Subject: Driverless street sweeper, 200 a year

Hello,

We clean pedestrian streets, business parks and station forecourts under contract. Drivers are hard to find for the early shift, so we want a small battery-powered street sweeper that works without one. We would take 200 a year. We expect a mid-priced machine: sound and repairable, with no luxury.

It should clear at least 1.3 m in one pass, yet drive between bollards 1.3 m apart. Please keep it within 2.8 m long for our trailers, 1.5 m high so that people see over it, and 700 kg empty. It has to turn round in a 7.5 m lane, climb 10 % ramps fully loaded and move between sites at 7 km/h or more.

It must carry 150 kg of litter, including wet sand, and pick up cans and cups up to 80 mm high. One charge and one filling of water should last 3 hours of sweeping. One attendant empties it on the depot floor, without lifting anything heavy. We start near homes at five in the morning, so noise and dust matter.

It works in rain and full sun, from 5 to 35 °C. Brushes will hit bollards. After a knock at 4 km/h it should free itself and carry on without a visit from us. Anyone nearby must be able to stop it by hand from any side. Keep every circuit below 60 V DC, because our yard staff aren't electricians.

Our stores hold 560 mm disc brushes with four M8 holes on a 150 mm circle, and 12 inch wheels, 4 x 100, with 135/70R12 tyres. Please use both.

I understand that you will build it in your own sheet-metal and welding shop, that you have no press for body panels, and that any mould must pay for itself over a few hundred machines.

Regards,
Head of Fleet

# The design

**What the shift demands**

Empty I allow 600 kg. With 150 kg of litter and 62 L of water the robot weighs 812 kg. On a 10 % ramp, with 2 % rolling resistance, it needs 812 x 9.81 x 0.12 = 956 N at the tyres.

The 60 V limit points to a 51.2 V lithium iron phosphate pack. While sweeping I estimate 2.8 kW for the fan, 0.33 for the brushes, 0.25 for driving and 0.2 for electronics. Three hours take 10.7 kWh, and 230 Ah gives 11.8.

**Getting litter past the front axle**

A brush and conveyor would lift litter with less power. But a conveyor as wide as the 476 mm mouth must climb through the front suspension. Suction needs only a 150 mm duct, which passes between wishbone towers 220 mm apart. I choose suction and pay for it in battery.

The order from the front is brushes, mouth, duct, clean-air chest, and a hopper over the rear axle. The battery hangs low between the axles, with the water tank above it.

The mouth rides on two sprung castors, hung in slots so that it follows the road. Its steel front edge is 91 mm above the road, and only rubber fingers hang below it. Skids and a ramp, both at 30 degrees, lift it over obstacles.

**Wide when sweeping, narrow at bollards**

Fixed brushes that clear 1.3 m would touch both bollards of a 1.3 m gap. So each brush sits on a 385 mm arm that swings through 45 degrees. The bristles span 1.42 m in the normal sweeping pose, 1.49 m fully out and 1.16 m drawn in. The mouth covers the strip between the brushes.

Two parallel links raise each arm, so the brush keeps its tilt. The lift actuator gives 1,500 N x 30 mm = 45 N m. A 20 kg arm on 160 mm links needs 31 N m, before a balance spring takes most of the weight. The rod's slotted eye lets the brush float.

**When a brush meets a bollard**

A shear pin is cheap, but every knock would cost a visit. Instead, the swing actuator stands on a yoke centred by a die spring. The spring is fitted 28 mm short at 32.5 N/mm, so it holds 910 N. On the shortest lever, 47 mm, that is 43 N m. A stalled brush drags with 18 N m / 0.28 m x 0.64 m = 41 N m. Spring rates scatter by a tenth, so a stall may fold the arm, and the driver must cap the motor at 16 N m, which drags with 37.

A harder knock folds the arm, and a switch tells the controller to brake and back off. The head gives about 140 mm. Stopping from 2.5 km/h in that distance takes 1.7 m/s²; from 4 km/h it takes 4.4. Each 0.1 s of delay costs 69 mm at 2.5 km/h, so it must be measured. The robot therefore keeps to 2.5 km/h within 2 m of anything that it sees.

**Driving and turning**

One 3 kW motor, a 25:1 gearbox and a differential give 150 N m at each rear wheel: 2 x 150 / 0.247 = 1,215 N, against 956 needed. Two hub motors would need a second driver and second brake. At 86 rpm the wheels run at 8 km/h, and a spring-applied brake holds the robot on a ramp.

Steering all four wheels would turn tighter, but it needs a second rack and steered driven wheels. With 35 degrees on the inner front wheel, the outermost bristles describe a 6.7 m circle, so front steering is enough. At full lock the tie rods act on levers of 51 and 123 mm, so the rack's 2,400 N gives 2,400 / (1/0.051 + 1/0.123) = 86 N m a wheel. I estimate 50 N m to turn a standing tyre.

**Emptying 150 kg without lifting**

A removable bin is simpler, but nobody should handle 150 kg. The hopper tips rearward by 50 degrees, and a chute carries the load over the axle. Under the inlet and screens it holds 120 L, which is 150 kg at 1.25 kg/L.

At the start the litter needs 150 x 9.81 x 0.261 m = 384 N m. The actuator gives 6,000 N x 97.5 mm = 585 N m, which leaves enough for about 78 kg of hopper, still to be weighed. If all its vertical thrust, 4,450 N, reached the rails 245 mm behind the dampers, each 40 x 60 x 3 rail would see 4,450 / 2 x 245 / 8,460 = 64 MPa. S355 takes that easily.

The filters sit inside the hopper. In a chest of their own they would need a second dust bin; here a shaker drops the dust back into the load.

Tailgate, flap and hopper move in that order, in about 35 s, and only while the attendant holds a button on the left flank.

**A body without a press**

At 200 a year the frame is sawn tube and laser-cut, bent sheet, welded. S355 goes into the rails, wishbones, knuckles and arm carriages, S235 into most of the rest. The hopper's sheets, the duct and the mouth are 304 stainless, because wet litter lies in them.

The large panels are vacuum-formed ABS, which needs only one-sided moulds. Each must release in one direction, and its openings are routed or drilled afterwards. A flank grows against the steel cage by 78 x 10⁻⁶ x 980 mm x 40 K = 3 mm. So it is screwed near one end and held elsewhere by pegs in soft grommets.

Arm covers and sensor housings have bosses or inner walls that forming can't give, so they are injection-moulded in ASA with 2.5 mm walls, as are the wheel faces. Side holes are drilled later, which keeps the moulds simple. The water tank is rotationally moulded.

**Bought parts, cables and hoses**

Motors, actuators, battery, transaxle, steering rack, lidar and cameras are bought. Fuses, contactors and converter sit in a bay on the left, computers in one on the right. A bay's fan moves 40 m³/h, which carries off 70 W with a 5 K rise.

Leads end in keyed plugs. The brush cable and water tube run inside the arm's channel, with a loop of slack at the pivots. The two jets use 2 x 0.3 L/min, half the time: 54 L in 3 hours, from 57 L of usable water.

**Building it and reaching inside**

The welded frame takes suspension, steering and rear axle first, then the battery from below. Arms and mouth follow, then tank, cage, chest, electronics and fan. The hopper goes in from the rear before the tailgate closes the body. Upper flanks, side boxes, wheels and brushes come last.

For service, the battery drops out on its plate, the filters slide out rearward under the open flap, and the fuse block is reached behind a magnetic side panel.

**Check against the brief**

- Sweeping 1.3 m: met, 1.42 m in the normal pose.
- Bollards 1.3 m apart: met, 1.16 m wide.
- Length 2.8 m: met, 2.54 m at most, with the arms drawn in. Moving the arms forward for knocks makes it 2.54 + 0.22 = 2.76 m, to be checked on the new layout.
- Height 1.5 m: met, 1.33 m laden and about 1.35 m empty.
- Mass 700 kg: 600 kg by estimate, to be weighed.
- Turning in 7.5 m: met, 6.7 m, and at most 6.7 + 2 x 0.22 = 7.1 m with the arms further forward.
- 7 km/h and 10 % ramps: met by calculation, 8 km/h and 1,215 N against 956 N.
- 150 kg of litter: met from 1.25 kg/L upward; lighter litter fills the 120 L first. Nothing weighs the load, and a hopper full of wet sand, about 230 kg, would be too heavy to tip. Load cells under the hopper must end the sweeping at 150 kg, with the tipping actuator left slack so that it carries none of the load. Wet litter may stick on the 38 degree chute; to be tested.
- 80 mm litter: it fits under the 91 mm edge, but lifting the rubber fingers takes about 3 N, and an empty can weighs 0.15 N. The robot may push it along. The fingers must be thinned from 5 to 2 mm, for 3 x (2 / 5)³ = 0.2 N. That is still more than an empty can's grip on the road, so suction must draw it in, which is to be tested. A long, stiff bottle may jam where it turns up into the 137 mm throat, which may need a flared entry.
- 3 hours: not shown, to be tested. On level ground a new pack has a tenth in hand over estimated loads, which cold can use up. At 80 % capacity it falls to about 2.6 hours. For 3 hours even then, the pack must grow to 10.7 / 0.8 = 13.4 kWh, about 15 kg heavier and 70 mm longer. The battery well is long enough, but the opening in its floor isn't.
- Water for 3 hours: 3 L to spare on paper, or 5 %. The jets' flow must be measured and the valve timed to it.
- Emptying by one attendant: nothing heavy to lift, but a full load is to be tested. 120 L heaped at 35 degrees stands about 0.29 m high, and the pressure-sensitive safety edge on the chute's lip hangs 0.22 m above the floor, so the heap may press on it and cut the power. The relay must heed the edge only in reverse, so that the robot can pull clear; this takes a fail-safe direction signal. The raised hopper has no prop and rests on its self-locking screw, so nobody may work under it. A steel prop must be added that holds it even with a stuck load and is set from outside the body.
- A knock at 4 km/h: missed. The arm covers 2.5 km/h if the brakes act at once, and only about 1 km/h when swung fully out, where the tyre is close behind. An unseen bollard at 4 km/h can do damage. At the same braking, 4 km/h takes 140 x (4 / 2.5)² = 358 mm of give, so the arms must fold further and sit 358 - 140 = 218 mm further forward. With 0.1 s of delay that give takes 2.5 m/s². They must also stop at the normal pose, because room behind a fully swung arm would take the length past 2.8 m.
- Stopping from any side: missed. There are two buttons on the tail and one on the left flank, none on the nose or right flank. The right flank must get one, and the front another on a post on the prow, clear of the radar: the brushes reach 0.7 m ahead of the nose, too far to lean across. Nothing safety-rated stops it for a person ahead: a safety scanner must be wired to the relay.
- Below 60 V: met on charge, 58 V. The motor drivers must also cut regeneration before 60 V; that isn't specified yet.
- Your brushes and wheels: met, with four M8 on 150 mm and 4 x 100 studs. The brush's 40 mm centre hole and the wheel's offset and 56 mm bore are assumed; please confirm them.
- Rain and sun: to be tested. The flank's pegs have no travel in hand at 40 K, so the upper flank's top screw must move 180 mm rearward, for 2.5 mm of growth, and a peg must replace its lower screw, which has no steel to move to. At 35 °C the bays reach 40, plus the sun's heat, still to be worked out.
- Noise and dust: to be tested. The exhaust box is foam-lined, and jets wet the dust at the brushes.
- 200 a year at a middle price: the processes suit the volume, but the price isn't costed. The injection moulds are the doubtful item: before release they need quotes, spread over a few hundred machines.

One more compromise is the front suspension. It has only 20 mm of upward travel, because the body sits close over the steered tyres.

**Still open**

The model below has none of these changes yet.

- Needed before release: stop buttons, hopper prop, load cells, safety edge, arm travel and position, front scanner, litter fingers, flank screws, motor drivers' torque and voltage limits, larger pack and its opening.

design.py (build123d, millimetres) builds the pieces and their assembly, and ends with product, the parts list, where each made piece names the folder of its shop programs. Its other words: bodies: what moves as one, the first standing still; joins: how the copies of a body hold; joints: a tree, each at 0 in the pose drawn; stops: copies that meet at the end of a range; loops: pins that close a linkage; followers: pushed along until they touch; rolls: how it runs on the floor; springs: their two ends; cables: drawn only; order: each copy with the way it comes from, and how far; show: about six seconds of the product at work; along: threaded on before the wire is fixed; carries: the load of its use; yearly: how many are made in a year; spec: the ratings, loads, sizes and flows of such a product; drives: what moves each axis; tools: tool points with their payload. Part 1 of 6:

FILE: design.py
"""Autonomous street sweeper: a drive-by-wire chassis that carries a suction body and two disc brushes. X forward, Y left, Z up."""
import contextlib
import functools
import math

from build123d import *


ADD, CUT, KEEP = Mode.ADD, Mode.SUBTRACT, Mode.INTERSECT
SIDES = (1, -1)  # left, right

# ---------------------------------------------------------------- sizes: wheels
AXLE_X, TYRE_R, TYRE_W, HALF_TRACK = 600, 247, 135, 467.5
RIM_R, RIM_FACE, RIM_SEAT, RIM_T = 173, 52, 2.5, 4  # faces are measured outward from the wheel's middle plane
STUD_CIRCLE, STUD_PITCH, STUD_END, NUT_SEAT = 100, 1.5, 25, 4.5  # wheel standard 4 x 100: M12 x 1.5 studs and 60 degree seats
TREAD_BLOCKS, SIDEWALL_RINGS = 40, (192, 222)
FACE_ARM_R, FACE_RING_R, FACE_ARM_W, FACE_H = 148, 93, 62, 12
FACE_POCKET, FACE_POCKET_DEPTH = [(138, 13), (102, 17)], 2.5
HUB_RING_R, HUB_RING_T, CAP_R = 67, 4, 27
WHEEL_TURN = {AXLE_X: 120, -AXLE_X: -18}

# ---------------------------------------------------------------- sizes: skin
WALL, THIN_WALL, GAP, BOND = 4, 2.5, 2, 0.1  # formed wall, moulded wall, seam, bond line
FLANK_WALL = 3.75  # what forming leaves of a 5 mm sheet
HALF_W, CREASE_Z, SHOULDER_Z, EAVE_Z, LEDGE_Z, SILL_Y = 520, 622, 1110, 1131, 1140, 297
NOSE_SEAM_X = 712
# Each ring: half width, nose x, its bow, front corner (starts at x, runs across), tail x, rear corner likewise, heights from nose to tail
SKIN_RINGS = [(277, 722, 14, (650, 60), -692, (-622, 70), (440,) * 6),
              (HALF_W, 905, 38, (708, 120), -862, (-700, 135), (CREASE_Z, 612, 650, 702, 762, 782)),
              (HALF_W, 825, 38, (708, 110), -886, (-770, 135), (SHOULDER_Z,) * 6),
              (384, 690, 28, (590, 80), -760, (-672, 100), (1360,) * 6)]
ROOF_LINE = [(-930, 1128), (-690, 1258, 500), (-250, 1320, 3000), (320, 1336, 600), (704, 1207, 20), (720, LEDGE_Z, 10), (950, LEDGE_Z)]
RIDGE_R = 16
ROOF_SEAM = [(-790, EAVE_Z - 1, 0), (-452, 1143, 20), (-272, 1264, 40), (40, 1288, 2500), (330, 1282, 200), (500, 1236, 600), (715, 1158, 0)]
SIDE_SEAM = [(-790, 946), (-235, 904), (-40, 890), (410, 427)]
RECESS = [(-218, 882), (-22, 868)]
GATE_SEAM, GATE_LEAN = (-778, 1125), 11.5
VENT_AT, VENT_SIZE, VENT_PITCH, VENT_SKEW, VENT_COUNT = (15, 1171), (78, 8), (98, 16.5), -5, (5, 4)
VISOR_Z, GLAZING = (800, 1085), 2
INSET = [(110, VISOR_Z[1], 3), (110, 1028, 20), (330, VISOR_Z[0], 20), (NOSE_SEAM_X - 1, VISOR_Z[0]), (NOSE_SEAM_X - 1, VISOR_Z[1])]
LIGHT_Z, LIGHT_H, DASH_L, DASH_XS, FRONT_LIGHT_Y = 1065, 12, 120, [205 + 135 * k for k in range(4)], 412
SERVICE_WINDOW = [(170, 1010, 8), (525, 1010, 8), (525, 825, 8), (345, 825, 8)]
MAGNETS = [(200, 1035), (430, 1035), (660, 1035), (550, 840)]
SONAR_D, SONARS = 22, {"lower": ((-100, 461.5, 616), 6, 46), "upper": ((442, 496.5, 606), 3, 53)}  # place, degrees rearward and down
ROOF_CAPS, BELLY_RIVETS, PLUG_HOLE, RIVET_HOLE = [(610, 328), (520, 96)], [(600, 433, 556), (658, 348, 493), (696, 495, 603)], 13.5, 6
DISPLAY = (135, (865, 1025))
NECK_X, NECK_BUMP, NECK_SCREWS = 812, (85, 853, 32), [(685, 436), (745, 436)]
BOX_X, BOX_Y, BOX_Z, BOX_TOP, BOX_RIM_Y, BOX_KNEE_Z, BOX_BLEND = 211, 405, (158, 428), (176, 388, 528), 300, 238, 120
HATCH_X, HATCH_Z, LOCK_AT, BOX_LIGHT = 132, (322, 416), (-98, 362), (156, 302)
COWL_PLAN, COWL_Z = [(1087, 115), (1047, 236), (770, 236)], (421, 473)
SEAM_D, SEAM_DEPTH, BOX_SEAM, COWL_SEAM = 3, 0.7, (160, 207, 215, 313), [(112, 448), (152, 448), (166, 440), (172, 422)]  # routed seam lines
BAR_Z, BAR_BAND_Z, BAR_PLAN = 1165, 1190, [(815, 112), (781, 385), (765, 430), (724, 430)]
TRAY_Z = LEDGE_Z + 1  # on a gasket
POD_AT, POD_ANGLE, POD_PLAN, POD_TOP = (790, 455), 57, [(62, 26), (42, 46), (-40, 46), (-62, 26)], 1220
POD_DOME, POD_SCREW = (800, 482), (812, 457)
HOOD_AT, HOOD_SLOPE, HOOD_PLAN = (815, 0, 1196), 13, [(0, 115), (-150, 250), (-200, 225)]
CAMERA_Y, CAMERA_Z, CAMERA_HOLE, BEACON_U = 78, 1214, 16.5, -150
CORE_X, CORE_POST_Y, BAR_WAY, HOOD_WAY = 754, 250, (786, 0), (776, 62)
HOOD_SCREWS, LIDAR_BODY, LIDAR_SCREWS = [(u, s * v) for u, v in ((-25, 106), (-56, 136)) for s in SIDES], (76, 48, 30), [(-24, 0), (-60, 0)]
CORE, CORE_SCREWS, BRACKET_T, LIMITER_D = 25, (-125, -45, 45, 125), 3, 14
CORE_Z, TRAY_RIM_Z, LIP_TOP, COLLAR_H, POD_DRAIN = TRAY_Z + THIN_WALL + CORE / 2, BAR_Z - 1.5, BAR_Z + 3, 10, (824, 467)
POD_BLEND, LIDAR_RECESS = 6, (36, 4, 17)  # the recess's half width, depth, and the degrees by which it widens upward

# ---------------------------------------------------------------- sizes: frame
RAIL_X, RAIL_Y, RAIL_Z = (-665, 760), (200, 240), (390, 450)
DECK_T, DECK_Z, DECK_Y = 3, 453, 275
WELL_X, WELL_Z, BULKHEAD_T, TAPPED_T = (-210, 410), 180, 6, 8  # the battery well between its bulkheads; plates that are tapped M8 are 8 thick
RACK_FACE, FRONT_FACE = WELL_X[1] + TAPPED_T, RAIL_X[1] + 6
BATTERY_X, BATTERY_Y, BATTERY_Z = (-140, 400), 194, WELL_Z - 3
BATTERY_BOLTS, BELLY_SCREWS = [(x, y) for x in (-100, 360) for y in (-160, 160)], [(x, y) for x in (-110, 130, 370) for y in (-218, 218)]
CAGE, CAGE_WALL, CAGE_Y, HOOP_XS = 30, 2, 499.5, (-55, 550)
BEAM_Z, WAIST_Z, TOP_Z, TOP_X, REAR_POST_X, REAR_POST_WALL = 700, 800, 1035, (-762, 690), -632, 3
LEG_Y, PAD_T, FOOT_T, FOOT_BOLT = 220, 12, 6, 35
# Each flank is fixed near one end, and held elsewhere by pegs in soft grommets that give 3 mm: 40 K of sun or frost at the farthest peg
UPPER_SCREWS, UPPER_PEGS = [(310, TOP_Z), (550, 930)], [(-670, TOP_Z), (-300, TOP_Z), (60, TOP_Z), (590, TOP_Z), (250, WAIST_Z), (550, 745)]
LOWER_STUD, LOWER_PEGS, PEG_HOLE, PEG_RIM = (-600, WAIST_Z), [(-200, WAIST_Z), (-55, 745)], 16, 0.8
BOWS = {"front": (-100, 1305), "rear": (-560, 1255)}
BRIDGE_SCREWS, NOSE_BRACKETS = (625, 680), {"upper": (170, 1054), "lower": (220, 715)}
BOX_STUDS = [(-140, 268), (140, 268)]
REAR_CHEEK_X = -470
CHUTE_L, CHUTE_Y, CHUTE_SLOPE = 260, 290, 38
EDGE_RAIL, EDGE_SCREWS = (32, 8), [(16 - CHUTE_L, y) for y in (-240, -80, 80, 240)]

# ---------------------------------------------------------------- sizes: pivots and running gear
LUG_T, PIN_D, PIN_HOLE, BOSS_D, BOSS_L, LONG_BOSS_L = 5, 16, 16.2, 28, 60, 160
END_PLAY = 1.5  # a bush's flange and 0.5 of play, each side
FORK_GAP, FORK_H = BOSS_L / 2 + END_PLAY, 34
KING_D, KING_HOLE, KING_BOSS_D, KING_BOSS_L, KING_GAP, KING_LUG_T = 20, 20.2, 36, 70, 37, 8
HEEL_D, COPE = 40, 10.5  # a boss as high as its tube, which is sawn this far from the pin and notched to it, for a seam all round
WISHBONE_Y, WISHBONE_L, WISHBONE_ZS, TOWER_Y = 150, 178, (220, 350), 110
TOWER_GAP, TIE_ZS = LONG_BOSS_L / 2 + END_PLAY, (250, 310)
KINGPIN_Y, KNUCKLE_WEB, HUB_BOLT = 370, 31, 38
STEERING_ARM, RACK_X, RACK_Y, BALL_Z, RACK_TRAVEL = (-120, -32), 465, 150, 302, 55  # 35 degrees on the inner wheel, 26 on the outer
DAMPER_L, DAMPER_STROKE, SPRING_SEATS, FRONT_DAMPER_Y = 210, (-14, 28), (45, 170), 274
FRONT_TRAVEL, REAR_TRAVEL = (-13, 6.4), (-6.4, 3.2)  # degrees, to the dampers' stops: 40 mm down, and the 20 mm up that the belly leaves a tyre at full lock
TRAIL_AT, TRAIL_Y, REAR_DAMPER_X = (-250, 192), 285, -518
AXLE_PAD_Z, AXLE_BOLT = 212, 45
EYE_W, POST_L, POST_H, GATE_POST_H, POST_LUG_T = 20, 20, 41, 34, 8  # the small actuators hang on ISO 7379 shoulder screws, 10 x 20

# ---------------------------------------------------------------- sizes: brush arms
SWING_AT, SWING_ANGLE, SWING_RANGE, SWING_Z, ARM_L = (1000, 120), 60, (-30, 15), 360, 385
LINK_X, LINK_ZS, LINK_L, LINK_ANGLE, LIFT_RANGE = 796, (210, 340), 160, 25, (-57, 7)
BRUSH_DOWN = -29.5  # new bristles meet the road here; the range runs from 97 mm above it to 72 mm of bend, wear and gutter
LIFT_BASE, LIFT_ROD, CARRIAGE_X = (791, 304), (978, 288), 968
LIFT_SLOT, SLOT_ROLLER_D, BALANCE_DROP = 20, 12, 52  # the head floats 55 mm in the rod's slot, and a spring this far under the actuator takes most of its weight
SWING_BASE, SWING_CRANK = (852, 200), 70
YOKE_AT, YOKE_H, YOKE_W, YOKE_T = (905, 236), 32, 54, 6  # the swing actuator stands on a yoke that a spring centres
BREAKAWAY, BREAKAWAY_SPRING_L = (-32, 7), 150  # a knock folds the arm 27 to 32 degrees rearward, or 6 to 9 inward
SEAT_D, SEAT_FLANGE, STAY_T, STAY_H, STAY_LUG_T, STAY_PAD_T = 22, (28, 3), 10, 48, 8, 6
YOKE_GAP, SWITCH_Z, STAY_Y = BREAKAWAY_SPRING_L / 2 + SEAT_FLANGE[1], YOKE_H - YOKE_T / 2, SWING_BASE[1] - YOKE_W / 2 - 0.5 - STAY_T / 2
STAY_ENDS = [leg + travel for leg, travel in zip((-YOKE_GAP - YOKE_T, YOKE_GAP + YOKE_T), BREAKAWAY)]
BEAM_W, BEAM_ZS = 46, (328, 388)  # the arm's steel channel
COVER_W, COVER_ROOT, COVER_Z, DRUM_R, DRUM_TOP, CAP_TOP = 53, 62, (315, 400), 133, 408, 470
FLARE_U, FLARE_R, COVER_BLEND = 215, 200, 6
LID_R, LID_TOP, LID_CIRCLE = 121, 414, 184
SPIDER_R, SPIDER_Z, SPIDER_POSTS = 126, 405, [(ARM_L + u, v) for u in (-70, 70) for v in (-27, 27)]  # the steel under the lid that carries the guard
GUARD_R, GUARD_D, GUARD_Z, GUARD_SPAN, GUARD_SCREWS = 158, 24, 386, 230, (-90, 0, 90)
GUARD_TAP = 16
JET_ANGLE, JET_Z = 35, 348
DRUM_HOLES = ((15, GUARD_Z, GUARD_SCREWS), (PLUG_HOLE, JET_Z, (-JET_ANGLE, JET_ANGLE)))
BRUSH_TILT, BRUSH_R, BRUSH_ROOT_R, BRUSH_DROP, BRUSH_CIRCLE = 5.5, 280, 126, 254, 150
MOTOR_FACE, MOTOR_CIRCLE, HUB_FACE, TILT_CLAMP = -22, 46, -52, 32  # below the tilt axis
BRUSH_BACK = HUB_FACE - 15

# ---------------------------------------------------------------- sizes: suction, hopper and water
MOUTH_X, MOUTH_Y, MOUTH_Z, MOUTH_LIFT, SKIRT_T, SKIRT_SCREW_Z = (520, 748), 238, (145, 178), 85, 5, 164
GUIDE_X, GUIDE_Y, ROLLER_AT, ROLLER_R = 540, 96, (446, 202, 120), 35
CASTOR_ARM, CASTOR_SWING, CASTOR_SCREWS = 60, 35, [(490, -18), (490, 18)]  # each roller trails on a sprung fork, and gives 34 mm at a step
FLOAT_Z, FLOAT, FLOAT_PIN_L = 288, 98, 30  # the mouth hangs in two slots: it rides the road on its rollers, and an obstacle on its skids
RAMP_ANGLE, RAMP_Z, SKID_L, SKID_TOP, SKID_T, SKID_YS = 30, 140, 190, 230, 4, (-233, 0, 233)
LITTER_SCREW_Z, LITTER_GAP, FINGERS, SLIT = 189, 35, 8, 3  # under the pan's front edge, 91 mm above the road, hang only rubber fingers
DUCT_X, DUCT_Z, DUCT_D, DUCT_WALL, KNEE, DUCT_FOOT_Z, THROAT_D = 655, 885, 150, 1.5, 55, 225, 140
CHEST_X, CHEST_Y, CHEST_Z, SHEET = (-70, 565), 270, (715, 1042), 2
FILTER_X, FILTER_Y, FILTER_D, FILTER_SCREW = -602, 178, 130, 76
SCREEN_Y, SCREEN_Z, FILTER_ROD_D = 90, 806, 10
FAN_X, FAN_D, FAN_EYE, BLADE_H, BLADES, SCROLL_H, FAN_CIRCLE, FAN_MOTOR_D = 175, 350, 200, 60, 8, 82, 115, 156
FAN_POSTS = [(-58, -190), (-58, 235), (480, -200), (480, 60)]
EXHAUST_X, EXHAUST_TOP, EXHAUST_SEAL, EXHAUST_PORT = (-48, 455), 1234, 6, ((360, 451), (-256, -34))
HOPPER_X, HOPPER_Z, HOPPER_Y, HOPPER_FLOOR_Y, HOPPER_KNEE_Z = (-680, -78), (507, 975), 380, 230, 680
TIP_AT, TIP_ANGLE, RUNNER_Y, RAM_ROD_X, RAM_BASE_Z = (-640, 487), 50, 195, -460, 200
HOPPER_TUBE, FLAP_SEAL, FLAP_ANGLE, FLAP_LEVER, FLAP_RAM_X = 40, 6, 90, (68, 132), -365
FLAP_AT, FLAP_Y = (HOPPER_X[0] - FORK_H, HOPPER_Z[1] + 22), RUNNER_Y - (HOPPER_TUBE - POST_LUG_T) / 2
FLAP_TUBE_ZS, FLAP_BAR_Z, FLAP_BAR_H = (950, 570), 700, 22
LEVEL_SONAR, SHAKER_WAY = (-560, -58), (-622, -70)
GATE_V, GATE_Y, GATE_ANGLE, GATE_RAM_Z, GATE_LUG_Y = -22, 300, 85, 885, 375
GATE_BEAM_AT, GATE_POST_L, GATE_POST_LEAN = (-777, 1145), 112, 20  # above what the hopper sweeps as it tips
CARRIER_T = 5
CARRIER_FACE = WALL + CARRIER_T
TANK_X, TANK_TOP, STRAP_Y, OVERFLOW = (50, 490), 686, 250, (515, -279)
BAY_Y, BAY_H, LID_GAP = (305, 455), 110, 3.5
BOARD_SIZE, BOARD_HOLES, BOARD_X = (110, 80), [(x, y) for x in (-50, 50) for y in (-35, 35)], 455
BOARD_SUPPLY, BOARD_BUS, BOARD_OUTPUTS = (-48, -8), (48, -17), [(14 * (k - 2.5), 31) for k in range(6)]


# ---------------------------------------------------------------- features that many pieces share

def block(xs, ys, zs, mode=ADD, r=0, along=Axis.Z):
    """A block between limits; r rounds its edges along one axis."""
    low, high = (Vector(*(f(v) for v in (xs, ys, zs))) for f in (min, max))
    solid = Solid.make_box(*(high - low), Plane(low))
    add(solid.fillet(r, solid.edges().filter_by(along)) if r else solid, mode=mode)


def across(axis, at):
    """The sketch plane square to an axis. Its coordinates are (y, z), (x, z) or (x, y)."""
    return {"x": Plane.YZ.offset(at), "y": Plane.XZ.offset(-at), "z": Plane.XY.offset(at)}[axis]


def prism(face, axis, span, mode=ADD):
    """A sketch extruded between two places on an axis."""
    way = Vector(*(float(axis == a) for a in "xyz")) * (span[1] - span[0])
    add([Solid.extrude(f.moved(across(axis, span[0]).location), way) for f in face.faces()], mode=mode)


def discs(d, places):
    return Sketch([Face(Wire.make_circle(d / 2, Plane((*p, 0)))) for p in places])


def rounds(d, axis, span, places=((0, 0),), mode=ADD):
    prism(discs(d, places), axis, span, mode)


def bores(d, axis, span, places=((0, 0),)):
    rounds(d, axis, span, places, CUT)


def outline(points, holes=()):
    """A sketch through corners (u, v) or (u, v, radius), less holes (d, places)."""
    if sum(a[0] * b[1] - b[0] * a[1] for a, b in zip(points, [*points[1:], points[0]])) < 0:
        points = points[::-1]
    corners, edges, ends = [Vector(*p[:2]) for p in points], [], []
    for point, before, corner, after in zip(points, [corners[-1], *corners], corners, [*corners[1:], corners[0]]):
        a, b, r = (before - corner).normalized(), (after - corner).normalized(), point[2] if len(point) > 2 else 0
        half = math.radians(a.get_angle(b)) / 2
        ends.append([corner + way * r / math.tan(half) for way in (a, b)])
        if r:
            edges.append(Edge.make_three_point_arc(ends[-1][0], corner + (a + b).normalized() * (r / math.sin(half) - r), ends[-1][1]))
    edges += [Edge.make_line(a[1], b[0]) for a, b in zip(ends, [*ends[1:], ends[0]])]
    with BuildSketch(mode=Mode.PRIVATE) as sketch:
        add(Face(Wire(edges)))
        for d, places in holes:
            add(discs(d, places), mode=CUT)
    return sketch.sketch


def oblong(us, vs, r=0, holes=()):
    return outline([(us[0], vs[0], r), (us[1], vs[0], r), (us[1], vs[1], r), (us[0], vs[1], r)], holes)


def pm(v, about=0):
    return (about - v, about + v)


def grid(us, vs):
    return [(u, v) for u in us for v in vs]


def both_u(half):
    return [*half, *[(-p[0], *p[1:]) for p in half[::-1]]]


def both_v(half):
    return [*half, *[(p[0], -p[1], *p[2:]) for p in half[::-1]]]


def polar(r, degrees, about=(0, 0)):
    return (about[0] + r * math.cos(math.radians(degrees)), about[1] + r * math.sin(math.radians(degrees)))


def circle_of(pcd, count, start=45, about=(0, 0)):
    return [polar(pcd / 2, start + k * 360 / count, about) for k in range(count)]


def turned(profile, mode=ADD, at=Location()):
    """A profile of (radius, z) revolved about Z."""
    add(Solid.revolve(outline(profile).face().moved(Plane.XZ.location), 360, Axis.Z).moved(at), mode=mode)


def hexagon(flats, span, mode=ADD):
    prism(outline(circle_of(flats / math.cos(math.pi / 6), 6, 0)), "z", span, mode)


def mirrored(shape):
    with BuildPart() as p:
        add(shape.mirror(Plane.XZ))
    return p.part


def inside_of(rings, wall):
    """Rings of corners (counter-clockwise, from the bottom up), each moved one wall inward from the facets that meet in it."""
    rings, moved = [[Vector(p) for p in ring] for ring in rings], []
    for i, ring in enumerate(rings):
        moved.append([])
        for j, p in enumerate(ring):
            ups = [(rings[k][j] - p) * (k - i) for k in (i - 1, i + 1) if 0 <= k < len(rings)]
            normals = [run.cross(up).normalized() for run in (ring[(j + 1) % len(ring)] - p, p - ring[j - 1]) for up in ups]
            shift = Vector()
            for _ in range(40 if wall else 0):
                shift += sum((n * (-wall - n.dot(shift)) for n in normals), Vector()) / len(normals)
            moved[-1].append(p + shift - ups[0] * (shift.Z / ups[0].Z if len(ups) == 1 else 0))
    return moved


def strip(path, t, axis, span, radius=None, mode=ADD):
    """Bent sheet: its middle line runs through corners (u, v), or (u, v, inner radius) where it is rolled."""
    points = [Vector(*p[:2]) for p in path]
    ways = [(b - a).normalized() for a, b in zip(points, points[1:])]
    edges = {1: [], -1: []}
    for corner, p, a, b in zip(path, points, [ways[0], *ways], [*ways, ways[-1]]):
        left, turn = Vector(0, 0, 1).cross(a + b) / (1 + a.dot(b)), a.cross(b).Z
        r = corner[2] if len(corner) > 2 else radius or t
        for side, edge in edges.items():
            q = p + left * side * t / 2
            edge.append((q.X, q.Y, 0 if abs(turn) < 1e-9 else r if turn * side > 0 else r + t))
    prism(outline(edges[-1] + edges[1][::-1]), axis, span, mode)


def walls(plan, z, lean, way=1):
    """Facets (point, outward normal) on the sides of a convex plan at height z, leaning inward going up (way 1) or down."""
    corners = [Vector(*p, z) for p in plan]
    middle, facets = sum(corners, Vector()) / len(corners), []
    for a, b in zip(corners, [*corners[1:], corners[0]]):
        out = (b - a).cross(Vector(0, 0, 1)).normalized()
        facets.append((a, out * math.copysign(1, out.dot(a - middle)) + Vector(0, 0, way * math.tan(math.radians(lean)))))
    return facets


def faceted(rim, facets, wall=0, r=0):
    """The convex solid within facets, or the room one wall inside it, which is open at the rim. r rounds its edges."""
    solid = Solid.make_box(3000, 3000, 3000, Plane(Vector(rim[0]) - Vector(1500, 1500, 1500)))
    for point, normal, inward in [(*rim, -40), *[(*f, wall) for f in facets]]:
        solid = solid.split(Plane(point, z_dir=normal).offset(-inward), Keep.BOTTOM)
    if r > wall:
        solid = solid.fillet(r - wall, [e for e in solid.edges() if (e.center() - Vector(rim[0])).dot(Vector(rim[1])) < 39])
    return solid.split(Plane(rim[0], z_dir=rim[1]).offset(1 if wall else 0), Keep.BOTTOM)


def box_tube(w, h, wall, span):
    """Hollow section along X."""
    prism(oblong(pm(w / 2), pm(h / 2), 2 * wall), "x", span)
    prism(oblong(pm(w / 2 - wall), pm(h / 2 - wall), wall), "x", span, CUT)


def place(origin, z=(0, 0, 1), x=None):
    """Where a piece lies: its origin, and the ways that its Z and X point."""
    return Plane(origin, x_dir=x or ((0, 1, 0) if abs(Vector(z).X) > 0.9 else (1, 0, 0)), z_dir=z).location


# ---------------------------------------------------------------- the list of pieces

STEEL, STRONG, STAINLESS, ALU, PIN_STEEL = "mild steel S235", "structural steel S355", "stainless steel 304", "aluminium 5052-H32", "steel C45"
FRAME_BLACK, BODY_GREY, GLOSS_BLACK, DARK_GREY, SILVER = "#232426 paint", "#8f8d8b paint", "#0c0d0f paint", "#303032 paint", "#c9cacc paint"
LAMP_WHITE, UNIT_BLACK = "white plastic", "black plastic"
PITCH = {3: 0.5, 4: 0.7, 5: 0.8, 6: 1, 8: 1.25, 10: 1.5, 12: 1, 16: 1, 20: 1.5, 22: 1.5, 44: 1.5}
NUT_HOLE, NUT_LENGTH = {4: 6, 5: 7, 6: 9, 8: 11}, {4: 9, 5: 10, 6: 12, 8: 13}  # rivet nuts, wherever sheet or tube is thinner than its screw
PIECES, MAKERS = {}, {}


def listed(**facts):
    def enter(maker):
        name = maker.__name__.removeprefix("make_").replace("_", " ").capitalize()
        PIECES[name] = facts if "bought" in facts else {"folder": maker.__name__.removeprefix("make_"), **facts}
        MAKERS[name] = functools.cache(maker)
        return MAKERS[name]
    return enter


def made(material=STEEL, finish=None):
    return listed(material=material, finish=finish or {STEEL: FRAME_BLACK, STRONG: FRAME_BLACK, STAINLESS: "stainless steel", ALU: "aluminium", PIN_STEEL: "zinc steel"}[material])


def bought(name, grams, finish=UNIT_BLACK, **facts):
    return listed(bought=name, grams=grams, finish=finish, **facts)


def threads(d, axis, span, places=((0, 0),), male=False, pitch=None):
    ends = lambda p: [list(across(axis, s).from_local_coords(p)) for s in span]
    return [{"male": male, "d": d, "pitch": pitch or PITCH[d], "from": ends(p)[0], "to": ends(p)[1]} for p in places]


def tapped(d, mouth, depth, way, at=Location()):
    """A blind tapped hole along Z, with its drilled run-out and point."""
    pitch = PITCH[d]
    core, end = round(d - pitch, 1) / 2, depth + 3 * pitch
    turned([(r, mouth + way * z) for r, z in ((0, 0), (d / 2, 0), (d / 2, depth), (core, depth), (core, end), (0, end + 0.6 * core))], CUT, at)


# ---------------------------------------------------------------- the skin and the panels that are cut from it

def ring_points(w, nose, bow, front, tail, rear, z):
    cheek = nose - bow - 1.4 * bow * front[1] / (w - front[1])
    half = [(nose - bow, w - front[1], z[0]), (cheek, w - 0.3 * front[1], z[0]), (front[0] + 0.8 * (cheek - front[0]), w - 4, z[0]),
            *[(front[0] + (rear[0] - front[0]) * k / 4, w, z[k]) for k in range(5)],
            (rear[0] + 0.5 * (tail - rear[0]), w - 4, (z[4] + z[5]) / 2), (tail, w - 0.6 * rear[1], z[5]), (tail, w - rear[1], z[5])]
    return [Vector(p) for p in [(nose + bow, 0, z[0]), *half, *[(x, -y, h) for x, y, h in half[::-1]]]]


def halved(poles, times):
    """A curve in shorter pieces, for the tail's tight corners."""
    if not times:
        return [poles]
    rows = [poles]
    while len(rows[-1]) > 1:
        rows.append([(a + b) / 2 for a, b in zip(rows[-1], rows[-1][1:])])
    return halved([row[0] for row in rows], times - 1) + halved([row[-1] for row in rows[::-1]], times - 1)


@functools.cache
def hull(wall=0):
    """Belly, waist and upper facets, lofted through the rings with a small blend at both creases."""
    sill, crease, shoulder, top = (ring_points(*r) for r in SKIN_RINGS)
    near = lambda ring, other, share: [p + (q - p) * share for p, q in zip(ring, other)]
    net = inside_of([sill, near(crease, sill, 0.025), crease, near(crease, shoulder, 0.018), near(shoulder, crease, 0.012), shoulder, near(shoulder, top, 0.02), top], wall)
    spans = [range(a, b + 1) for a, b in ((-1, 1), (1, 4), (4, 8), (8, 11), (11, 12), (12, 15), (15, 19), (19, 22))]
    bands = [net[0:2], net[1:4], net[3:5], net[4:7], net[6:8]]
    arcs = lambda ring: [arc for span in spans for arc in halved([ring[j] for j in span], 3 * (span[0] in (8, 12)))]
    faces = [Face.make_bezier_surface(list(patch)) for band in bands for patch in zip(*map(arcs, band))]
    ends = [Face(Wire([Edge.make_bezier(*arc) for arc in arcs(ring)])) for ring in (net[0], net[-1])]
    return Solid(Shell(faces + ends))


@functools.cache
def skin(wall=0):
    """The hull under the roof's arch, with the ridge rounded."""
    arch = outline([*ROOF_LINE, (950, 300), (-930, 300)]).face()
    with BuildPart(mode=Mode.PRIVATE) as p:
        add(hull(wall))
        prism(Face(arch.outer_wire().offset_2d(-wall)) if wall else arch, "y", pm(600), KEEP)
        edges = [e for f in p.faces() if f.geom_type in (GeomType.PLANE, GeomType.CYLINDER) and f.center().Z > SHOULDER_Z for e in f.edges()]
        fillet([e for e in edges if edges.count(e) == 1], RIDGE_R - wall)
    return p.part


FACET_SLOPE = (HALF_W - SKIN_RINGS[3][0]) / (SKIN_RINGS[3][6][0] - SHOULDER_Z)
GATE_FRAME = Pos(GATE_SEAM[0], 0, GATE_SEAM[1]) * Rot(0, -GATE_LEAN, 0)
TAIL_LEAN = math.degrees(math.atan2(SKIN_RINGS[1][4] - SKIN_RINGS[2][4], SHOULDER_Z - SKIN_RINGS[1][6][5]))
TAIL_FRAME = Pos(SKIN_RINGS[2][4], 0, SHOULDER_Z) * Rot(0, -TAIL_LEAN, 0)  # on the tail's flat face, X inward
GATE_AT = tuple((TAIL_FRAME * Pos(CARRIER_FACE + FORK_H, 0, GATE_V)).position)[::2]
HOOD_FRAME = Pos(*HOOD_AT) * Rot(0, HOOD_SLOPE, 0)
BAR_HOLES = [(LIMITER_D + 2, grid([CORE_X], pm(CORE_POST_Y))), (20, [BAR_WAY])]
STOP_BUTTONS, TAIL_LIGHT_V, TAIL_CAMERA_V = [(s * 330, -170) for s in SIDES], -220, -165  # on the tail's face
TAIL_CONTROLS = [*[("Stop button", at) for at in STOP_BUTTONS], ("Key switch", (200, -170)), ("Reset button", (-200, -170)), ("Sounder", (-265, -170))]
TAIL_SONARS = [(s * 295, -290) for s in SIDES]
FLANK_CONTROLS = {"Stop button": (640, 715), "Enabling button": (60, 960)}  # on the left flank
CONTROL_HOLE, GATE_SCREWS, GATE_WASHER_T = 22.5, grid((-335, -60, 60, 335), (-76, -114)), 1.2


def facet_y(z, wall=0):
    return HALF_W - FACET_SLOPE * (z - SHOULDER_Z) - wall * math.hypot(1, FACET_SLOPE)


def nose_point(y, z):
    """A point on the bowed front face."""
    share = (z - CREASE_Z) / (SHOULDER_Z - CREASE_Z)
    nose, bow, width = (a + (b - a) * share for a, b in zip(*[(r[1], r[2], r[0] - r[3][1]) for r in SKIN_RINGS[1:3]]))
    return Vector(nose - bow * (y / width) ** 2, y, z)


def gate_seam(z):
    return (GATE_SEAM[0] + GAP + (GATE_SEAM[1] - z) * math.tan(math.radians(GATE_LEAN)), z)


@functools.cache
def upper_panel_trim():
    edge = [gate_seam(943), (*SIDE_SEAM[2], 10), SIDE_SEAM[3], (NOSE_SEAM_X - 1, SIDE_SEAM[3][1]), (NOSE_SEAM_X - 1, ROOF_SEAM[-1][1]), *ROOF_SEAM[-2:0:-1], gate_seam(ROOF_SEAM[0][1])]
    with BuildSketch(mode=Mode.PRIVATE) as s:
        add(outline(edge, [(22, MAGNETS), (14, UPPER_SCREWS), (10, [(x, LIGHT_Z) for x in DASH_XS])]))
        add(outline(SERVICE_WINDOW), mode=CUT)
        with Locations([(VENT_AT[0] + i * VENT_PITCH[0] + j * VENT_SKEW, VENT_AT[1] + j * VENT_PITCH[1]) for i, j in grid(*map(range, VENT_COUNT))]):
            SlotOverall(*VENT_SIZE, mode=CUT)
    return s.sketch


@functools.cache
def lower_panel_trim():
    (x1, z1), (x3, z3) = SIDE_SEAM[1], SIDE_SEAM[3]
    return outline([gate_seam(943 - GAP), (x1, z1 - GAP / 2), (*RECESS[0], 5), RECESS[1], (x3 - 1.5 * GAP, z3), gate_seam(z3)])


def sonar_seat(level, side=1):
    """Square to the belly, Z outward."""
    (x, y, z), rearward, down = SONARS[level]
    return Pos(x, side * y, z) * Rot(0, 0, side * rearward) * Rot(-side * (90 + down), 0, 0)


def rivet_seats(side=1):
    """Square to the belly over the front wheel, Z outward."""
    return [place((x, side * y, z), (0, side * 3, -4)) for x, y, z in BELLY_RIVETS]


def panel_holes(level, side=1):
    return [(sonar_seat(level, side), SONAR_D), *[(seat, RIVET_HOLE) for seat in rivet_seats(side) if level == "upper"]]


@functools.cache
def side_panel(trim, level):
    with BuildPart() as p:
        add(hull())
        prism(trim(), "y", (SILL_Y, 600), KEEP)
        add([Solid.make_cylinder(d / 2, 20).moved(seat * Pos(0, 0, -10)) for seat, d in panel_holes(level)], mode=CUT)
        add(hull(FLANK_WALL), mode=CUT)
    return p.part


@made("ABS", BODY_GREY)
def make_left_upper_panel():
    with BuildPart() as p:
        add(side_panel(upper_panel_trim, "upper"))
        bores(CONTROL_HOLE, "y", pm(10, HALF_W), FLANK_CONTROLS.values())
    return p.part


@made("ABS", BODY_GREY)
def make_right_upper_panel():
    return mirrored(side_panel(upper_panel_trim, "upper"))


@made("ABS", BODY_GREY)
def make_left_lower_panel():
    return side_panel(lower_panel_trim, "lower")


@made("ABS", BODY_GREY)
def make_right_lower_panel():
    return mirrored(make_left_lower_panel())


@functools.cache
def roof_trim():
    edge = [(x, facet_y(z + 1, WALL), r / FACET_SLOPE) for x, z, r in ROOF_SEAM[1:-1]]
    half = [(-950, 530), (GATE_SEAM[0], 530), (GATE_SEAM[0], facet_y(EAVE_Z + 2, WALL), 4), *edge, (NOSE_SEAM_X - 32, facet_y(ROOF_SEAM[-1][1] + 16, WALL), 100),
            (NOSE_SEAM_X + 5, facet_y(ROOF_SEAM[-1][1] + 9, WALL), 4), (NOSE_SEAM_X + 5, 530), (900, 530)]
    return outline(both_v(half), BAR_HOLES)


def roof_cap_seats():
    """Square to the roof's front slope, Z outward."""
    (x0, z0, _), (x1, z1, _) = ROOF_LINE[3:5]
    return [place((x, y, z0 + (z1 - z0) * (x - x0) / (x1 - x0)), (z0 - z1, 0, x1 - x0), (0, 1, 0)) for x, y in both_v(ROOF_CAPS)]


@made("ABS", GLOSS_BLACK)
def make_roof():
    with BuildPart() as p:
        add(skin())
        prism(roof_trim(), "z", (EAVE_Z, 1400), KEEP)
        add(skin(WALL), mode=CUT)
        add([Solid.make_cylinder(PLUG_HOLE / 2, 20).moved(seat * Pos(0, 0, -10)) for seat in roof_cap_seats()], mode=CUT)
    return p.part


@functools.cache
def nose_trim():
    notch = [(NECK_BUMP[2] + 6, 582, 5), (NECK_BUMP[0] + 8, 541, 20), (RAIL_Y[1] + 6, 553, 8), (RAIL_Y[1] + 6, 400)]
    with BuildSketch(mode=Mode.PRIVATE) as s:
        add(outline(both_u([*notch, (600, 400), (600, 1200)]), [(10, [(0, LIGHT_Z)])]))
        add(oblong(pm(DISPLAY[0] + 1), (DISPLAY[1][0] - 1, DISPLAY[1][1] + 1), 5), mode=CUT)
    return s.sketch


def nose_layer(outer, inner, trim):
    with BuildPart() as p:
        add(hull(outer))
        prism(trim, "x", (NOSE_SEAM_X + 1, 950), KEEP)
        add(hull(inner), mode=CUT)
    return p.part


@made("ABS", BODY_GREY)
def make_nose():
    with BuildPart() as p:
        add(nose_layer(0, WALL, nose_trim()))
        split(bisect_by=Plane.XY.offset(EAVE_Z - GAP), keep=Keep.BOTTOM)
    return p.part


@made("PC", "#10141b plastic")
def make_visor():
    return nose_layer(-BOND - GLAZING, -BOND, oblong(pm(600), VISOR_Z, holes=[(8, [(0, LIGHT_Z)])]))


@bought("self-adhesive LED light strip 12 x 830, 24 V 8 W, IP67", 40, LAMP_WHITE, material="PC")
def make_front_light():
    return nose_layer(-2 * GLAZING, -2 * BOND - GLAZING, oblong(pm(FRONT_LIGHT_Y), pm(LIGHT_H / 2, LIGHT_Z)))


@bought("flexible LED matrix display 270 x 160 with adhesive frame, 24 V 6 W", 150, material="PC")
def make_emblem_display():
    return nose_layer(0, WALL, oblong(pm(DISPLAY[0]), DISPLAY[1], 5))


@made("PC", "#1b1c1e plastic")
def make_side_inset():
    with BuildPart() as p:
        extrude(outline(INSET), GLAZING / 2, both=True)
        for x in DASH_XS:
            block(pm(DASH_L / 2 + 0.3, x), pm(LIGHT_H / 2 + 0.3, LIGHT_Z), pm(GLAZING), CUT, 2)
    return p.part


def light_bar(length):
    with BuildPart() as p:
        block(pm(length / 2), pm(LIGHT_H / 2), (0, 3), r=2)
    return p.part


@bought("self-adhesive LED light module 120 x 12, 24 V 1 W, IP67", 8, LAMP_WHITE, material="PC")
def make_dash_light():
    return light_bar(DASH_L)


@bought("self-adhesive LED light module 312 x 12, 24 V 3 W, IP67", 20, LAMP_WHITE, material="PC")
def make_box_light():
    return light_bar(2 * BOX_LIGHT[0])


@bought("self-adhesive LED tail light 600 x 12, red, 24 V 5 W, IP67", 35, "red plastic", material="PC")
def make_tail_light():
    return light_bar(600)


def on_tail(y, v):
    """A place on the tail's face, as the tailgate's router sees it."""
    return (y, (GATE_FRAME.inverse() * TAIL_FRAME * Pos(WALL / 2, y, v)).position.Z)


@functools.cache
def tailgate_trim():
    holes = [(23.5, [on_tail(*p) for _, p in TAIL_CONTROLS] + [on_tail(*p) for p in TAIL_SONARS]),
             (11.5, [on_tail(*p) for p in [(0, TAIL_LIGHT_V), *GATE_SCREWS]]), (17.5, [on_tail(0, TAIL_CAMERA_V)])]
    return outline(both_u([(440, 15, 200), (497, 4, 60), (560, -22), (560, -720)]), holes)


@made("ABS", BODY_GREY)
def make_tailgate():
    with BuildPart() as p:
        add(hull().moved(GATE_FRAME.inverse()))
        prism(tailgate_trim(), "x", (-300, -GAP), KEEP)
        add(hull(WALL).moved(GATE_FRAME.inverse()), mode=CUT)
        split(bisect_by=Plane.XY.offset(-665), keep=Keep.TOP)
    return p.part


@made("ABS", UNIT_BLACK)
def make_recess_plate():
    with BuildPart() as p:
        extrude(oblong((SIDE_SEAM[1][0] - 12, RECESS[1][0] + 12), (RECESS[1][1] - 18, SIDE_SEAM[1][1] + 8), 5), 0.5, both=True)
    return p.part


@bought("ultrasonic range sensor 12 V, IP67, clipped into its 22 mm bond-in holder", 25, material="ABS")
def make_sonar():
    with BuildPart() as p:
        turned([(0, -32), (SONAR_D / 2 - BOND, -32), (SONAR_D / 2 - BOND, 0.4), (14, 0.4), (12, 3), (8, 3), (8, 2), (0, 2)])
    return p.part


@made("ABS", BODY_GREY)
def make_neck():
    y, t = RAIL_Y[1] + 1.5, 3
    with BuildPart() as p:
        strip(both_v([(670, y), (NECK_X - 1.5, y, 15), (NECK_X - 1.5, NECK_BUMP[0], 15), (NECK_BUMP[1] - 1.5, NECK_BUMP[2], 15)]), t, "z", (COWL_Z[0] + 4, 586))
        block((790, 900), pm(300), (400, COWL_Z[1] + 0.5), CUT)
        bores(5.5, "y", pm(300), NECK_SCREWS)
    return p.part


def seam_line(body, axis, places):
    """The middle line of a round groove in a body's face, through places seen along an axis."""
    plane = across(axis, 1200)
    hits = [body.find_intersection_points(Axis(plane.from_local_coords(at), -plane.origin))[0] for at in places]
    return [point + normal * (SEAM_D / 2 - SEAM_DEPTH) for point, normal in hits]


def groove(line):
    section = Face(Wire.make_circle(SEAM_D / 2, Plane(line[0], z_dir=line[1] - line[0])))
    add(Solid.sweep(section, Wire.make_polygon(line, close=False), transition=Transition.RIGHT), mode=CUT)
    add([Solid.make_sphere(SEAM_D / 2, Plane(end, z_dir=end - before), angle1=0) for end, before in (line[:2], line[:-3:-1])], mode=CUT)


@functools.cache
def side_box_body(wall=0):
    """Its face and its two slanted ends, each blended at the shoulder, and the face at the knee too."""
    x, y, z, low, high = BOX_X, BOX_Y, BOX_Z[1], BOX_Z[0] - 100, BOX_TOP[2] + 100
    lean, taper = (y - BOX_TOP[1]) / (BOX_TOP[2] - z), (x + y - BOX_TOP[0] - BOX_TOP[1]) / (BOX_TOP[2] - z) / math.sqrt(2)
    face, end, r = y - wall, (x + y) / math.sqrt(2) - wall, BOX_BLEND - wall
    with BuildPart(mode=Mode.PRIVATE) as p:
        prism(outline([(0, low), (face - 0.1 * (BOX_KNEE_Z - low), low), (face, BOX_KNEE_Z, r), (face, z, r), (face - lean * (high - z), high), (0, high)]), "x", pm(500))
        slant = Plane.YZ * outline([(-100, low), (end, low), (end, z, r), (end - taper * (high - z), high), (-100, high)])
        for s in SIDES:
            extrude(slant.rotate(Axis.Z, s * 45), 700, both=True, mode=KEEP)
        add(faceted(((0, BOX_RIM_Y - 30, z), (0, -1, 0)), [((0, y, BOX_Z[0] - 15), (0, 0.2, -1)), ((0, y, BOX_TOP[2] + 15), (0, 0.2, 1))], wall), mode=KEEP)
        ends = [e for f in p.faces() if abs(f.normal_at().Z) > 0.9 or f.normal_at().Y < -0.9 for e in f.edges()]
        fillet([e for e in p.edges() if e not in ends and abs((e % 0).Z) > 0.5], 12 - wall)
    return p.part


def hatch_outline(gap=0):
    x, (low, high) = HATCH_X + gap, HATCH_Z
    return outline([(-x, low - gap, 6), (x, low - gap, 6), (x, high + gap, 6), (0, high + gap, 6), (-25, high - 18 + gap, 6), (-x, high - 18 + gap, 6)])


@functools.cache
def side_box_trim():
    with BuildSketch(mode=Mode.PRIVATE) as s:
        add(outline([(-360, 255), (-268, 255, 6), (-268, 100), (360, 100), (360, 415), (BOX_TOP[0] - 6, BOX_TOP[2], 10), (-BOX_TOP[0] - 15, BOX_TOP[2], 10), (-360, 415)], [(10, [(0, BOX_LIGHT[1])])]))
        add(hatch_outline(1), mode=CUT)
    return s.sketch


def side_box_seams():
    return [seam_line(side_box_body(), "y", [(s * x, BOX_LIGHT[1]) for x in BOX_SEAM]) for s in SIDES]


@made("ABS", DARK_GREY)
def make_left_side_box():
    with BuildPart() as p:
        add(side_box_body())
        prism(side_box_trim(), "y", (BOX_RIM_Y, 450), KEEP)
        add(side_box_body(WALL), mode=CUT)
        split(bisect_by=Plane.XY.offset(BOX_Z[0]), keep=Keep.TOP)
        for line in side_box_seams():
            groove(line)
    return p.part


@made("ABS", DARK_GREY)
def make_right_side_box():
    return mirrored(make_left_side_box())


@made("ABS", DARK_GREY)
def make_hatch():
    with BuildPart() as p:
        extrude(hatch_outline(), 3, both=True)
        bores(6.5, "z", pm(3), [LOCK_AT])
    return p.part


@bought("keyed screw lock M6, head 24", 20, "chrome", material=STAINLESS, threads=threads(6, "z", (0, -18), male=True))
def make_hatch_lock():
    with BuildPart() as p:
        turned([(0, -18), (3, -18), (3, 0), (12, 0), (12, 2), (9, 5), (0, 5)])
        block(pm(1), pm(5), (2, 5), CUT)
    return p.part


@functools.cache
def cowl_body(wall=0):
    plan = both_v(COWL_PLAN)
    facets = [(point, normal + Vector(0, 0, 0.5 if normal.X > 0.1 else 0.2 if normal.X > -0.1 else 0)) for point, normal in walls(plan, COWL_Z[0], 5)]
    return faceted(((900, 0, COWL_Z[0] - 20), (0, 0, -1)), [*facets, ((0, 0, COWL_Z[1]), (0, 0, 1))], wall, 9)


def cowl_trim():
    """With a notch in the rear wall for the prow's tube."""
    return outline(both_v([(1200, 300), (700, 300), (700, PROW_FOOT_Y + 5), (790, PROW_FOOT_Y + 5, 8)]))


def cowl_seam():
    return seam_line(cowl_body(), "x", both_u(COWL_SEAM[::-1]))


@made("ABS", DARK_GREY)
def make_front_cowl():
    with BuildPart() as p:
        add(cowl_body())
        prism(cowl_trim(), "z", (0, COWL_Z[1]), KEEP)
        groove(cowl_seam())
        add(cowl_body(WALL), mode=CUT)
        split(bisect_by=Plane.XY.offset(COWL_Z[0]), keep=Keep.TOP)
    return p.part


# ---------------------------------------------------------------- sensor bar

def pod_plan(side):
    corners = [(Pos(*POD_AT) * Rot(0, 0, POD_ANGLE) * Pos(*p)).position for p in both_v(POD_PLAN)]
    return [(c.X, side * c.Y) for c in corners]


def bar_with_pods(rim, bar, pods, wall):
    with BuildPart(mode=Mode.PRIVATE) as p:
        add(faceted(rim, bar, wall))
        for facets in pods:
            add(faceted(rim, facets, wall, POD_BLEND))
    return p.part


@functools.cache
def bar_body(way, wall=0):
    """The bar with its pods, above (way 1) or below its seam."""
    plan = both_v(BAR_PLAN)
    if way > 0:
        bevels = [f for f in walls(plan, BAR_BAND_Z, 50) if 0.5 < f[1].X < 0.999]
        bar = [*walls(plan, BAR_Z, 2), *bevels, (HOOD_AT, Plane(HOOD_FRAME).z_dir)]
        pods = [[*walls(pod_plan(s), BAR_Z, 2), *walls(pod_plan(s), BAR_BAND_Z + 2, 20), ((0, 0, POD_TOP), (0, 0, 1))] for s in SIDES]
    else:
        floor = ((0, 0, TRAY_Z), (0, 0, -1))
        bar = [*walls(plan, BAR_Z, 24, -1), floor]
        pods = [[*walls(pod_plan(s), BAR_Z, 20, -1), floor] for s in SIDES]
    return bar_with_pods(((780, 0, BAR_Z if way > 0 else TRAY_RIM_Z), (0, 0, -way)), bar, pods, wall)


def bar_ring(insets, span, draft=0):
    """A band round bar and pods, between two distances from the cover's edge."""
    with BuildPart(mode=Mode.PRIVATE) as p:
        for inset, lean, mode in zip(insets, (draft, -draft), (ADD, CUT)):
            bar, *pods = ([*walls(plan, BAR_Z, lean), ((0, 0, POD_TOP), (0, 0, 1))] for plan in (both_v(BAR_PLAN), *map(pod_plan, SIDES)))
            add(bar_with_pods(((780, 0, TRAY_Z), (0, 0, -1)), bar, pods, inset), mode=mode)
        block(pm(100, CORE_X + 30), pm(600), span, KEEP)
    return p.part


def bar_cover_moulding():
    with BuildPart() as p:
        add(bar_body(1))
        add(bar_body(1, THIN_WALL), mode=CUT)
        for s in SIDES:
            turned([(2.6, BAR_Z), (6.3, BAR_Z), (6.8, POD_TOP - 1), (0, POD_TOP - 1), (0, POD_TOP - THIN_WALL), (2.13, POD_TOP - THIN_WALL)], at=Pos(POD_SCREW[0], s * POD_SCREW[1]))
            turned([(0, 1190), (11, 1190), (12, 1215), (0, 1215)], CUT, Pos(HOOD_WAY[0], s * HOOD_WAY[1]))
    return p.part


BAR_COVER_HOLES = [(6, HOOD_SCREWS), (4.5, LIDAR_SCREWS)]  # square to the hood's seat


@made("ASA", "#16181c plastic")
def make_bar_cover():
    with BuildPart() as p:
        add(bar_cover_moulding())
        add([Solid.make_cylinder(d / 2, 6).moved(HOOD_FRAME * Pos(*at, -5)) for d, places in BAR_COVER_HOLES for at in places], mode=CUT)
    return p.part


@made("ASA", "#0c0d0f plastic")
def make_bar_tray():
    """Its lip locates the cover and backs the seal. A collar keeps water out of the cable way, and the pods drain."""
    floor = TRAY_Z + THIN_WALL
    with BuildPart() as p:
        add(bar_body(-1))
        add(bar_body(-1, THIN_WALL), mode=CUT)
        add(bar_ring((THIN_WALL + 0.4, THIN_WALL + 2), (TRAY_RIM_Z - 4.5, LIP_TOP), 2))
        for s in SIDES:
            at = Pos(POD_SCREW[0], s * POD_SCREW[1])
            turned([(0, TRAY_Z + 1), (6, TRAY_Z + 1), (5.6, BAR_Z), (0, BAR_Z)], at=at)
            turned([(0, TRAY_Z), (3.6, TRAY_Z), (3.3, BAR_Z), (0, BAR_Z)], CUT, at)
        for d, places in ((LIMITER_D + 0.5, grid([CORE_X], pm(CORE_POST_Y))), (20.5, [BAR_WAY, *both_v([POD_DOME])]), (4, both_v([POD_DRAIN]))):
            bores(d, "z", (TRAY_Z, floor), places)
        turned([(10.25, floor), (12, floor), (11.8, floor + COLLAR_H), (10.45, floor + COLLAR_H)], at=Pos(*BAR_WAY))
    return p.part


@bought("self-adhesive closed-cell EPDM foam strip 2 x 2, 2.3 m", 2, "black foam", material="foam")
def make_bar_seal():  # squeezed by a quarter
    with BuildPart() as p:
        add(bar_ring((0.7, 2.7), (TRAY_RIM_Z, TRAY_RIM_Z + 2)))
    return p.part


@made("foam", "black foam")
def make_bar_gasket():
    with BuildPart() as p:
        extrude(outline(both_v([(802, 110, 5), (770, 375, 5), (737, 375, 5)]), BAR_HOLES), 1.5 * (TRAY_Z - LEDGE_Z))  # squeezed by a third
    return p.part


HOOD_TOP = Plane((0, 0, 45), x_dir=(1, 0, 0.09), z_dir=(-0.09, 0, 1))


@functools.cache
def hood_body(wall=0):
    """With the bevelled recess that the lidar stands in."""
    (half, depth, flare), ahead = LIDAR_RECESS, Vector(1, 0, 0).rotate(Axis.Y, -HOOD_SLOPE)
    bevels = [((0, s * half, 0), Vector(0, s, 0).rotate(Axis((0, 0, 0), ahead), -s * flare) - ahead * 2) for s in SIDES]
    with BuildPart(mode=Mode.PRIVATE) as p:
        add(faceted(((0, 0, 0), (0, 0, -1)), [*walls(both_v(HOOD_PLAN), 0, HOOD_SLOPE), (HOOD_TOP.origin, HOOD_TOP.z_dir)], wall, 4))
        add(faceted((ahead * 10, ahead), [*bevels, (ahead * -depth, -ahead)], -wall, -wall), mode=CUT)
    return p.part


@functools.cache
def hood_room():
    """The inside, with the notch in the front wall that the lidar stands in."""
    _, width, height = LIDAR_BODY
    with BuildPart(mode=Mode.PRIVATE) as p:
        prism(outline(both_u([(width / 2 + 1.5, -1), (width / 2 + 0.4, height + 0.5, 3)])), "x", (-20, 5))
        add(hood_body(), mode=KEEP)
        add(hood_body(THIN_WALL))
    return p.part

def hood_moulding():
    with BuildPart() as p:
        add(hood_body())
        add(hood_room(), mode=CUT)
        turned([(0, 10), (8, 10), (9, 50), (0, 50)], CUT, Pos(BEACON_U, 0))
        for at in HOOD_SCREWS:
            top = HOOD_TOP.from_local_coords(at).Z - THIN_WALL
            turned([(2.25, 0), (5.5, 0), (5.9, top + 1), (0, top + 1), (0, top - 0.5), (1.9, top - 0.5)], at=Pos(*at))
    return p.part


@made("ASA", "#16181c plastic")
def make_lidar_hood():
    with BuildPart() as p:
        add(hood_moulding())
        for y in pm(CAMERA_Y):
            add(Solid.make_cylinder(CAMERA_HOLE / 2, 10, Plane((HOOD_AT[0] - 6, y, CAMERA_Z), z_dir=(1, 0, 0))).moved(HOOD_FRAME.inverse()), mode=CUT)
    return p.part


@made("aluminium 6063-T6", "aluminium")
def make_bar_core():
    with BuildPart() as p:
        box_tube(CORE, CORE, 2, pm(380))
        bores(NUT_HOLE[8], "z", pm(CORE), grid(pm(CORE_POST_Y), [0]))
        bores(NUT_HOLE[5], "y", pm(CORE), grid(CORE_SCREWS, [0]))
    return p.part


@made(ALU)
def make_sensor_bracket():
    """Lidar and hood are screwed to it through the cover, and it is screwed to the core."""
    middle, x = HOOD_FRAME * Pos(0, 0, -THIN_WALL - BRACKET_T / 2), CORE_X - (CORE + BRACKET_T) / 2
    nose = (middle * Pos(-14, 0)).position
    with BuildPart() as p:
        strip([(nose.X, nose.Z), (x, nose.Z + (nose.X - x) * math.tan(math.radians(HOOD_SLOPE))), (x, CORE_Z - 9)], BRACKET_T, "y", pm(148))
        holes = [*BAR_COVER_HOLES, (28, grid([-38], pm(HOOD_WAY[1])))]
        add([Solid.make_cylinder(d / 2, 6).moved(middle * Pos(*at, -3)) for d, places in holes for at in places], mode=CUT)
        for s in SIDES:
            extrude(outline([(-13, s * 112), (-13, s * 149), (-40, s * 149)]).moved(middle), BRACKET_T, both=True, mode=CUT)
        bores(5.5, "x", pm(BRACKET_T, x), grid(CORE_SCREWS, [CORE_Z]))
    return p.part


BAR_PILLAR = (20, 5, 82)  # tube, wall and length


@made()
def make_bar_pillar():
    d, wall, length = BAR_PILLAR
    return ring_plate(d, d - 2 * wall, length)


@bought("compression limiter M8, 14 x 7.5", 5, "zinc steel", material=STEEL)
def make_limiter():
    return ring_plate(LIMITER_D, 8.8, WALL + TRAY_Z - LEDGE_Z + THIN_WALL)


@bought("solid-state lidar, 120 x 90 degrees, head 56 x 70, 12 V 12 W, Ethernet, IP67", 330, "#23262c paint", material="aluminium A380", threads=threads(4, "z", (0, 9), LIDAR_SCREWS))
def make_lidar():
    """Its window stands outside the hood, ahead of everything on the bar but the pods."""
    length, width, height = LIDAR_BODY
    upright = Rot(0, 0, HOOD_SLOPE)
    with BuildPart() as p:
        block((-length, 4), pm(width / 2), (0, height), r=3, along=Axis.X)
        prism(upright * outline([(0.5, -28), (0.5, 42), (20, 38, 3), (14, -24, 3)]), "y", pm(28))
        prism(upright * outline([(13, -18), (18, 32), (22, 32), (22, -18)]), "y", pm(22), CUT)
        bores(4, "z", (0, 9), LIDAR_SCREWS)
    return p.part


@bought("camera, M16 x 1 barrel, 12 V over coax, IP69", 20, material="ABS", threads=threads(16, "z", (0, -14), male=True))
def make_camera():
    with BuildPart() as p:
        rounds(16, "z", (-14, 0))
        turned([(0, 0), (11, 0), (10, 3), (6, 3), (5, 1.5), (0, 2.5)])
    return p.part


@bought("fisheye dome camera 34 mm, M20 x 1.5 barrel, 12 V over coax, IP69", 45, "#55585c plastic", material="ABS", threads=threads(20, "z", (0, -14), male=True))
def make_dome_camera():
    with BuildPart() as p:
        turned([(0, -14), (10, -14), (10, 0), (17, 0), (17, 20, 16), (0, 20)])
    return p.part


@bought("LED warning ring 124 x 8, amber, 24 V 3 W, adhesive mount", 70, "orange plastic", material="PC")
def make_beacon():
    with BuildPart() as p:
        turned([(6, 0), (62, 0), (60, 8, 3), (6, 8)])
    return p.part


@bought("GNSS and LTE dome antenna 108 mm, adhesive mount", 160, "#d5d7da plastic", material="ASA")
def make_antenna():
    with BuildPart() as p:
        turned([(0, 0), (54, 0), (28, 20, 70), (0, 20)])
    return p.part


@bought("radar 77 GHz 48 x 60, 12 V 3 W, CAN, clipped into its bond-on holder", 90, material="ABS")
def make_radar():
    with BuildPart() as p:
        block(pm(24), pm(30), (0, 18), r=4)
    return p.part


# ---------------------------------------------------------------- wheels: Z points outward

WHEEL = "steel wheel 12 x 4.00B, 4 x 100, with tubeless tyre 135/70R12 fitted"
NUT_CONE = [(0, 0), (7, 0), polar(7, 60, (7, 0)), (0, polar(7, 60)[1])]


@bought(WHEEL, 4300, "black rubber", material="rubber NR")
def make_tyre():
    w, r = TYRE_W / 2, TYRE_R
    grooves = [c for z in (30, 10) for c in ((r, z + 2.5), (r - 6, z + 2), (r - 6, z - 2), (r, z - 2.5))]
    with BuildPart() as p:
        turned([*both_v([(153, 42), (153, 52), (RIM_R + 1, 52), (RIM_R + 2, 60), (205, w + 2, 70), (r, w - 7, 16), *grooves]),
                *both_v([(RIM_R + 8, -45), (205, 8 - w, 25), (r - 14, 18 - w, 10)])])
        sipes = [Solid.extrude(outline([(8, -s), (0, s * 16), (12, s * 38), (12, s * w), (18, s * w), (18, s * 37), (6, s * 16), (14, -s)]).face().moved(Plane.YZ.offset(r - 7).location), (10, 0, 0)) for s in SIDES]
        add([sipe.rotate(Axis.Z, (k + n / 2) * 360 / TREAD_BLOCKS) for n, sipe in enumerate(sipes) for k in range(TREAD_BLOCKS)], mode=CUT)
        notches = [Solid.make_box(10, 6, 24, Plane((r - 7, 12, s * (w - 12) - 12))) for s in SIDES]
        add([notch.rotate(Axis.Z, (k + (n + 1) / 2) * 360 / TREAD_BLOCKS) for n, notch in enumerate(notches) for k in range(TREAD_BLOCKS)], mode=CUT)
        for ring, s in grid(SIDEWALL_RINGS, SIDES):
            turned([(ring - 3, s * (w - 4)), (ring + 3, s * (w - 4)), (ring + 1, s * w), (ring - 1, s * w)])
    return p.part
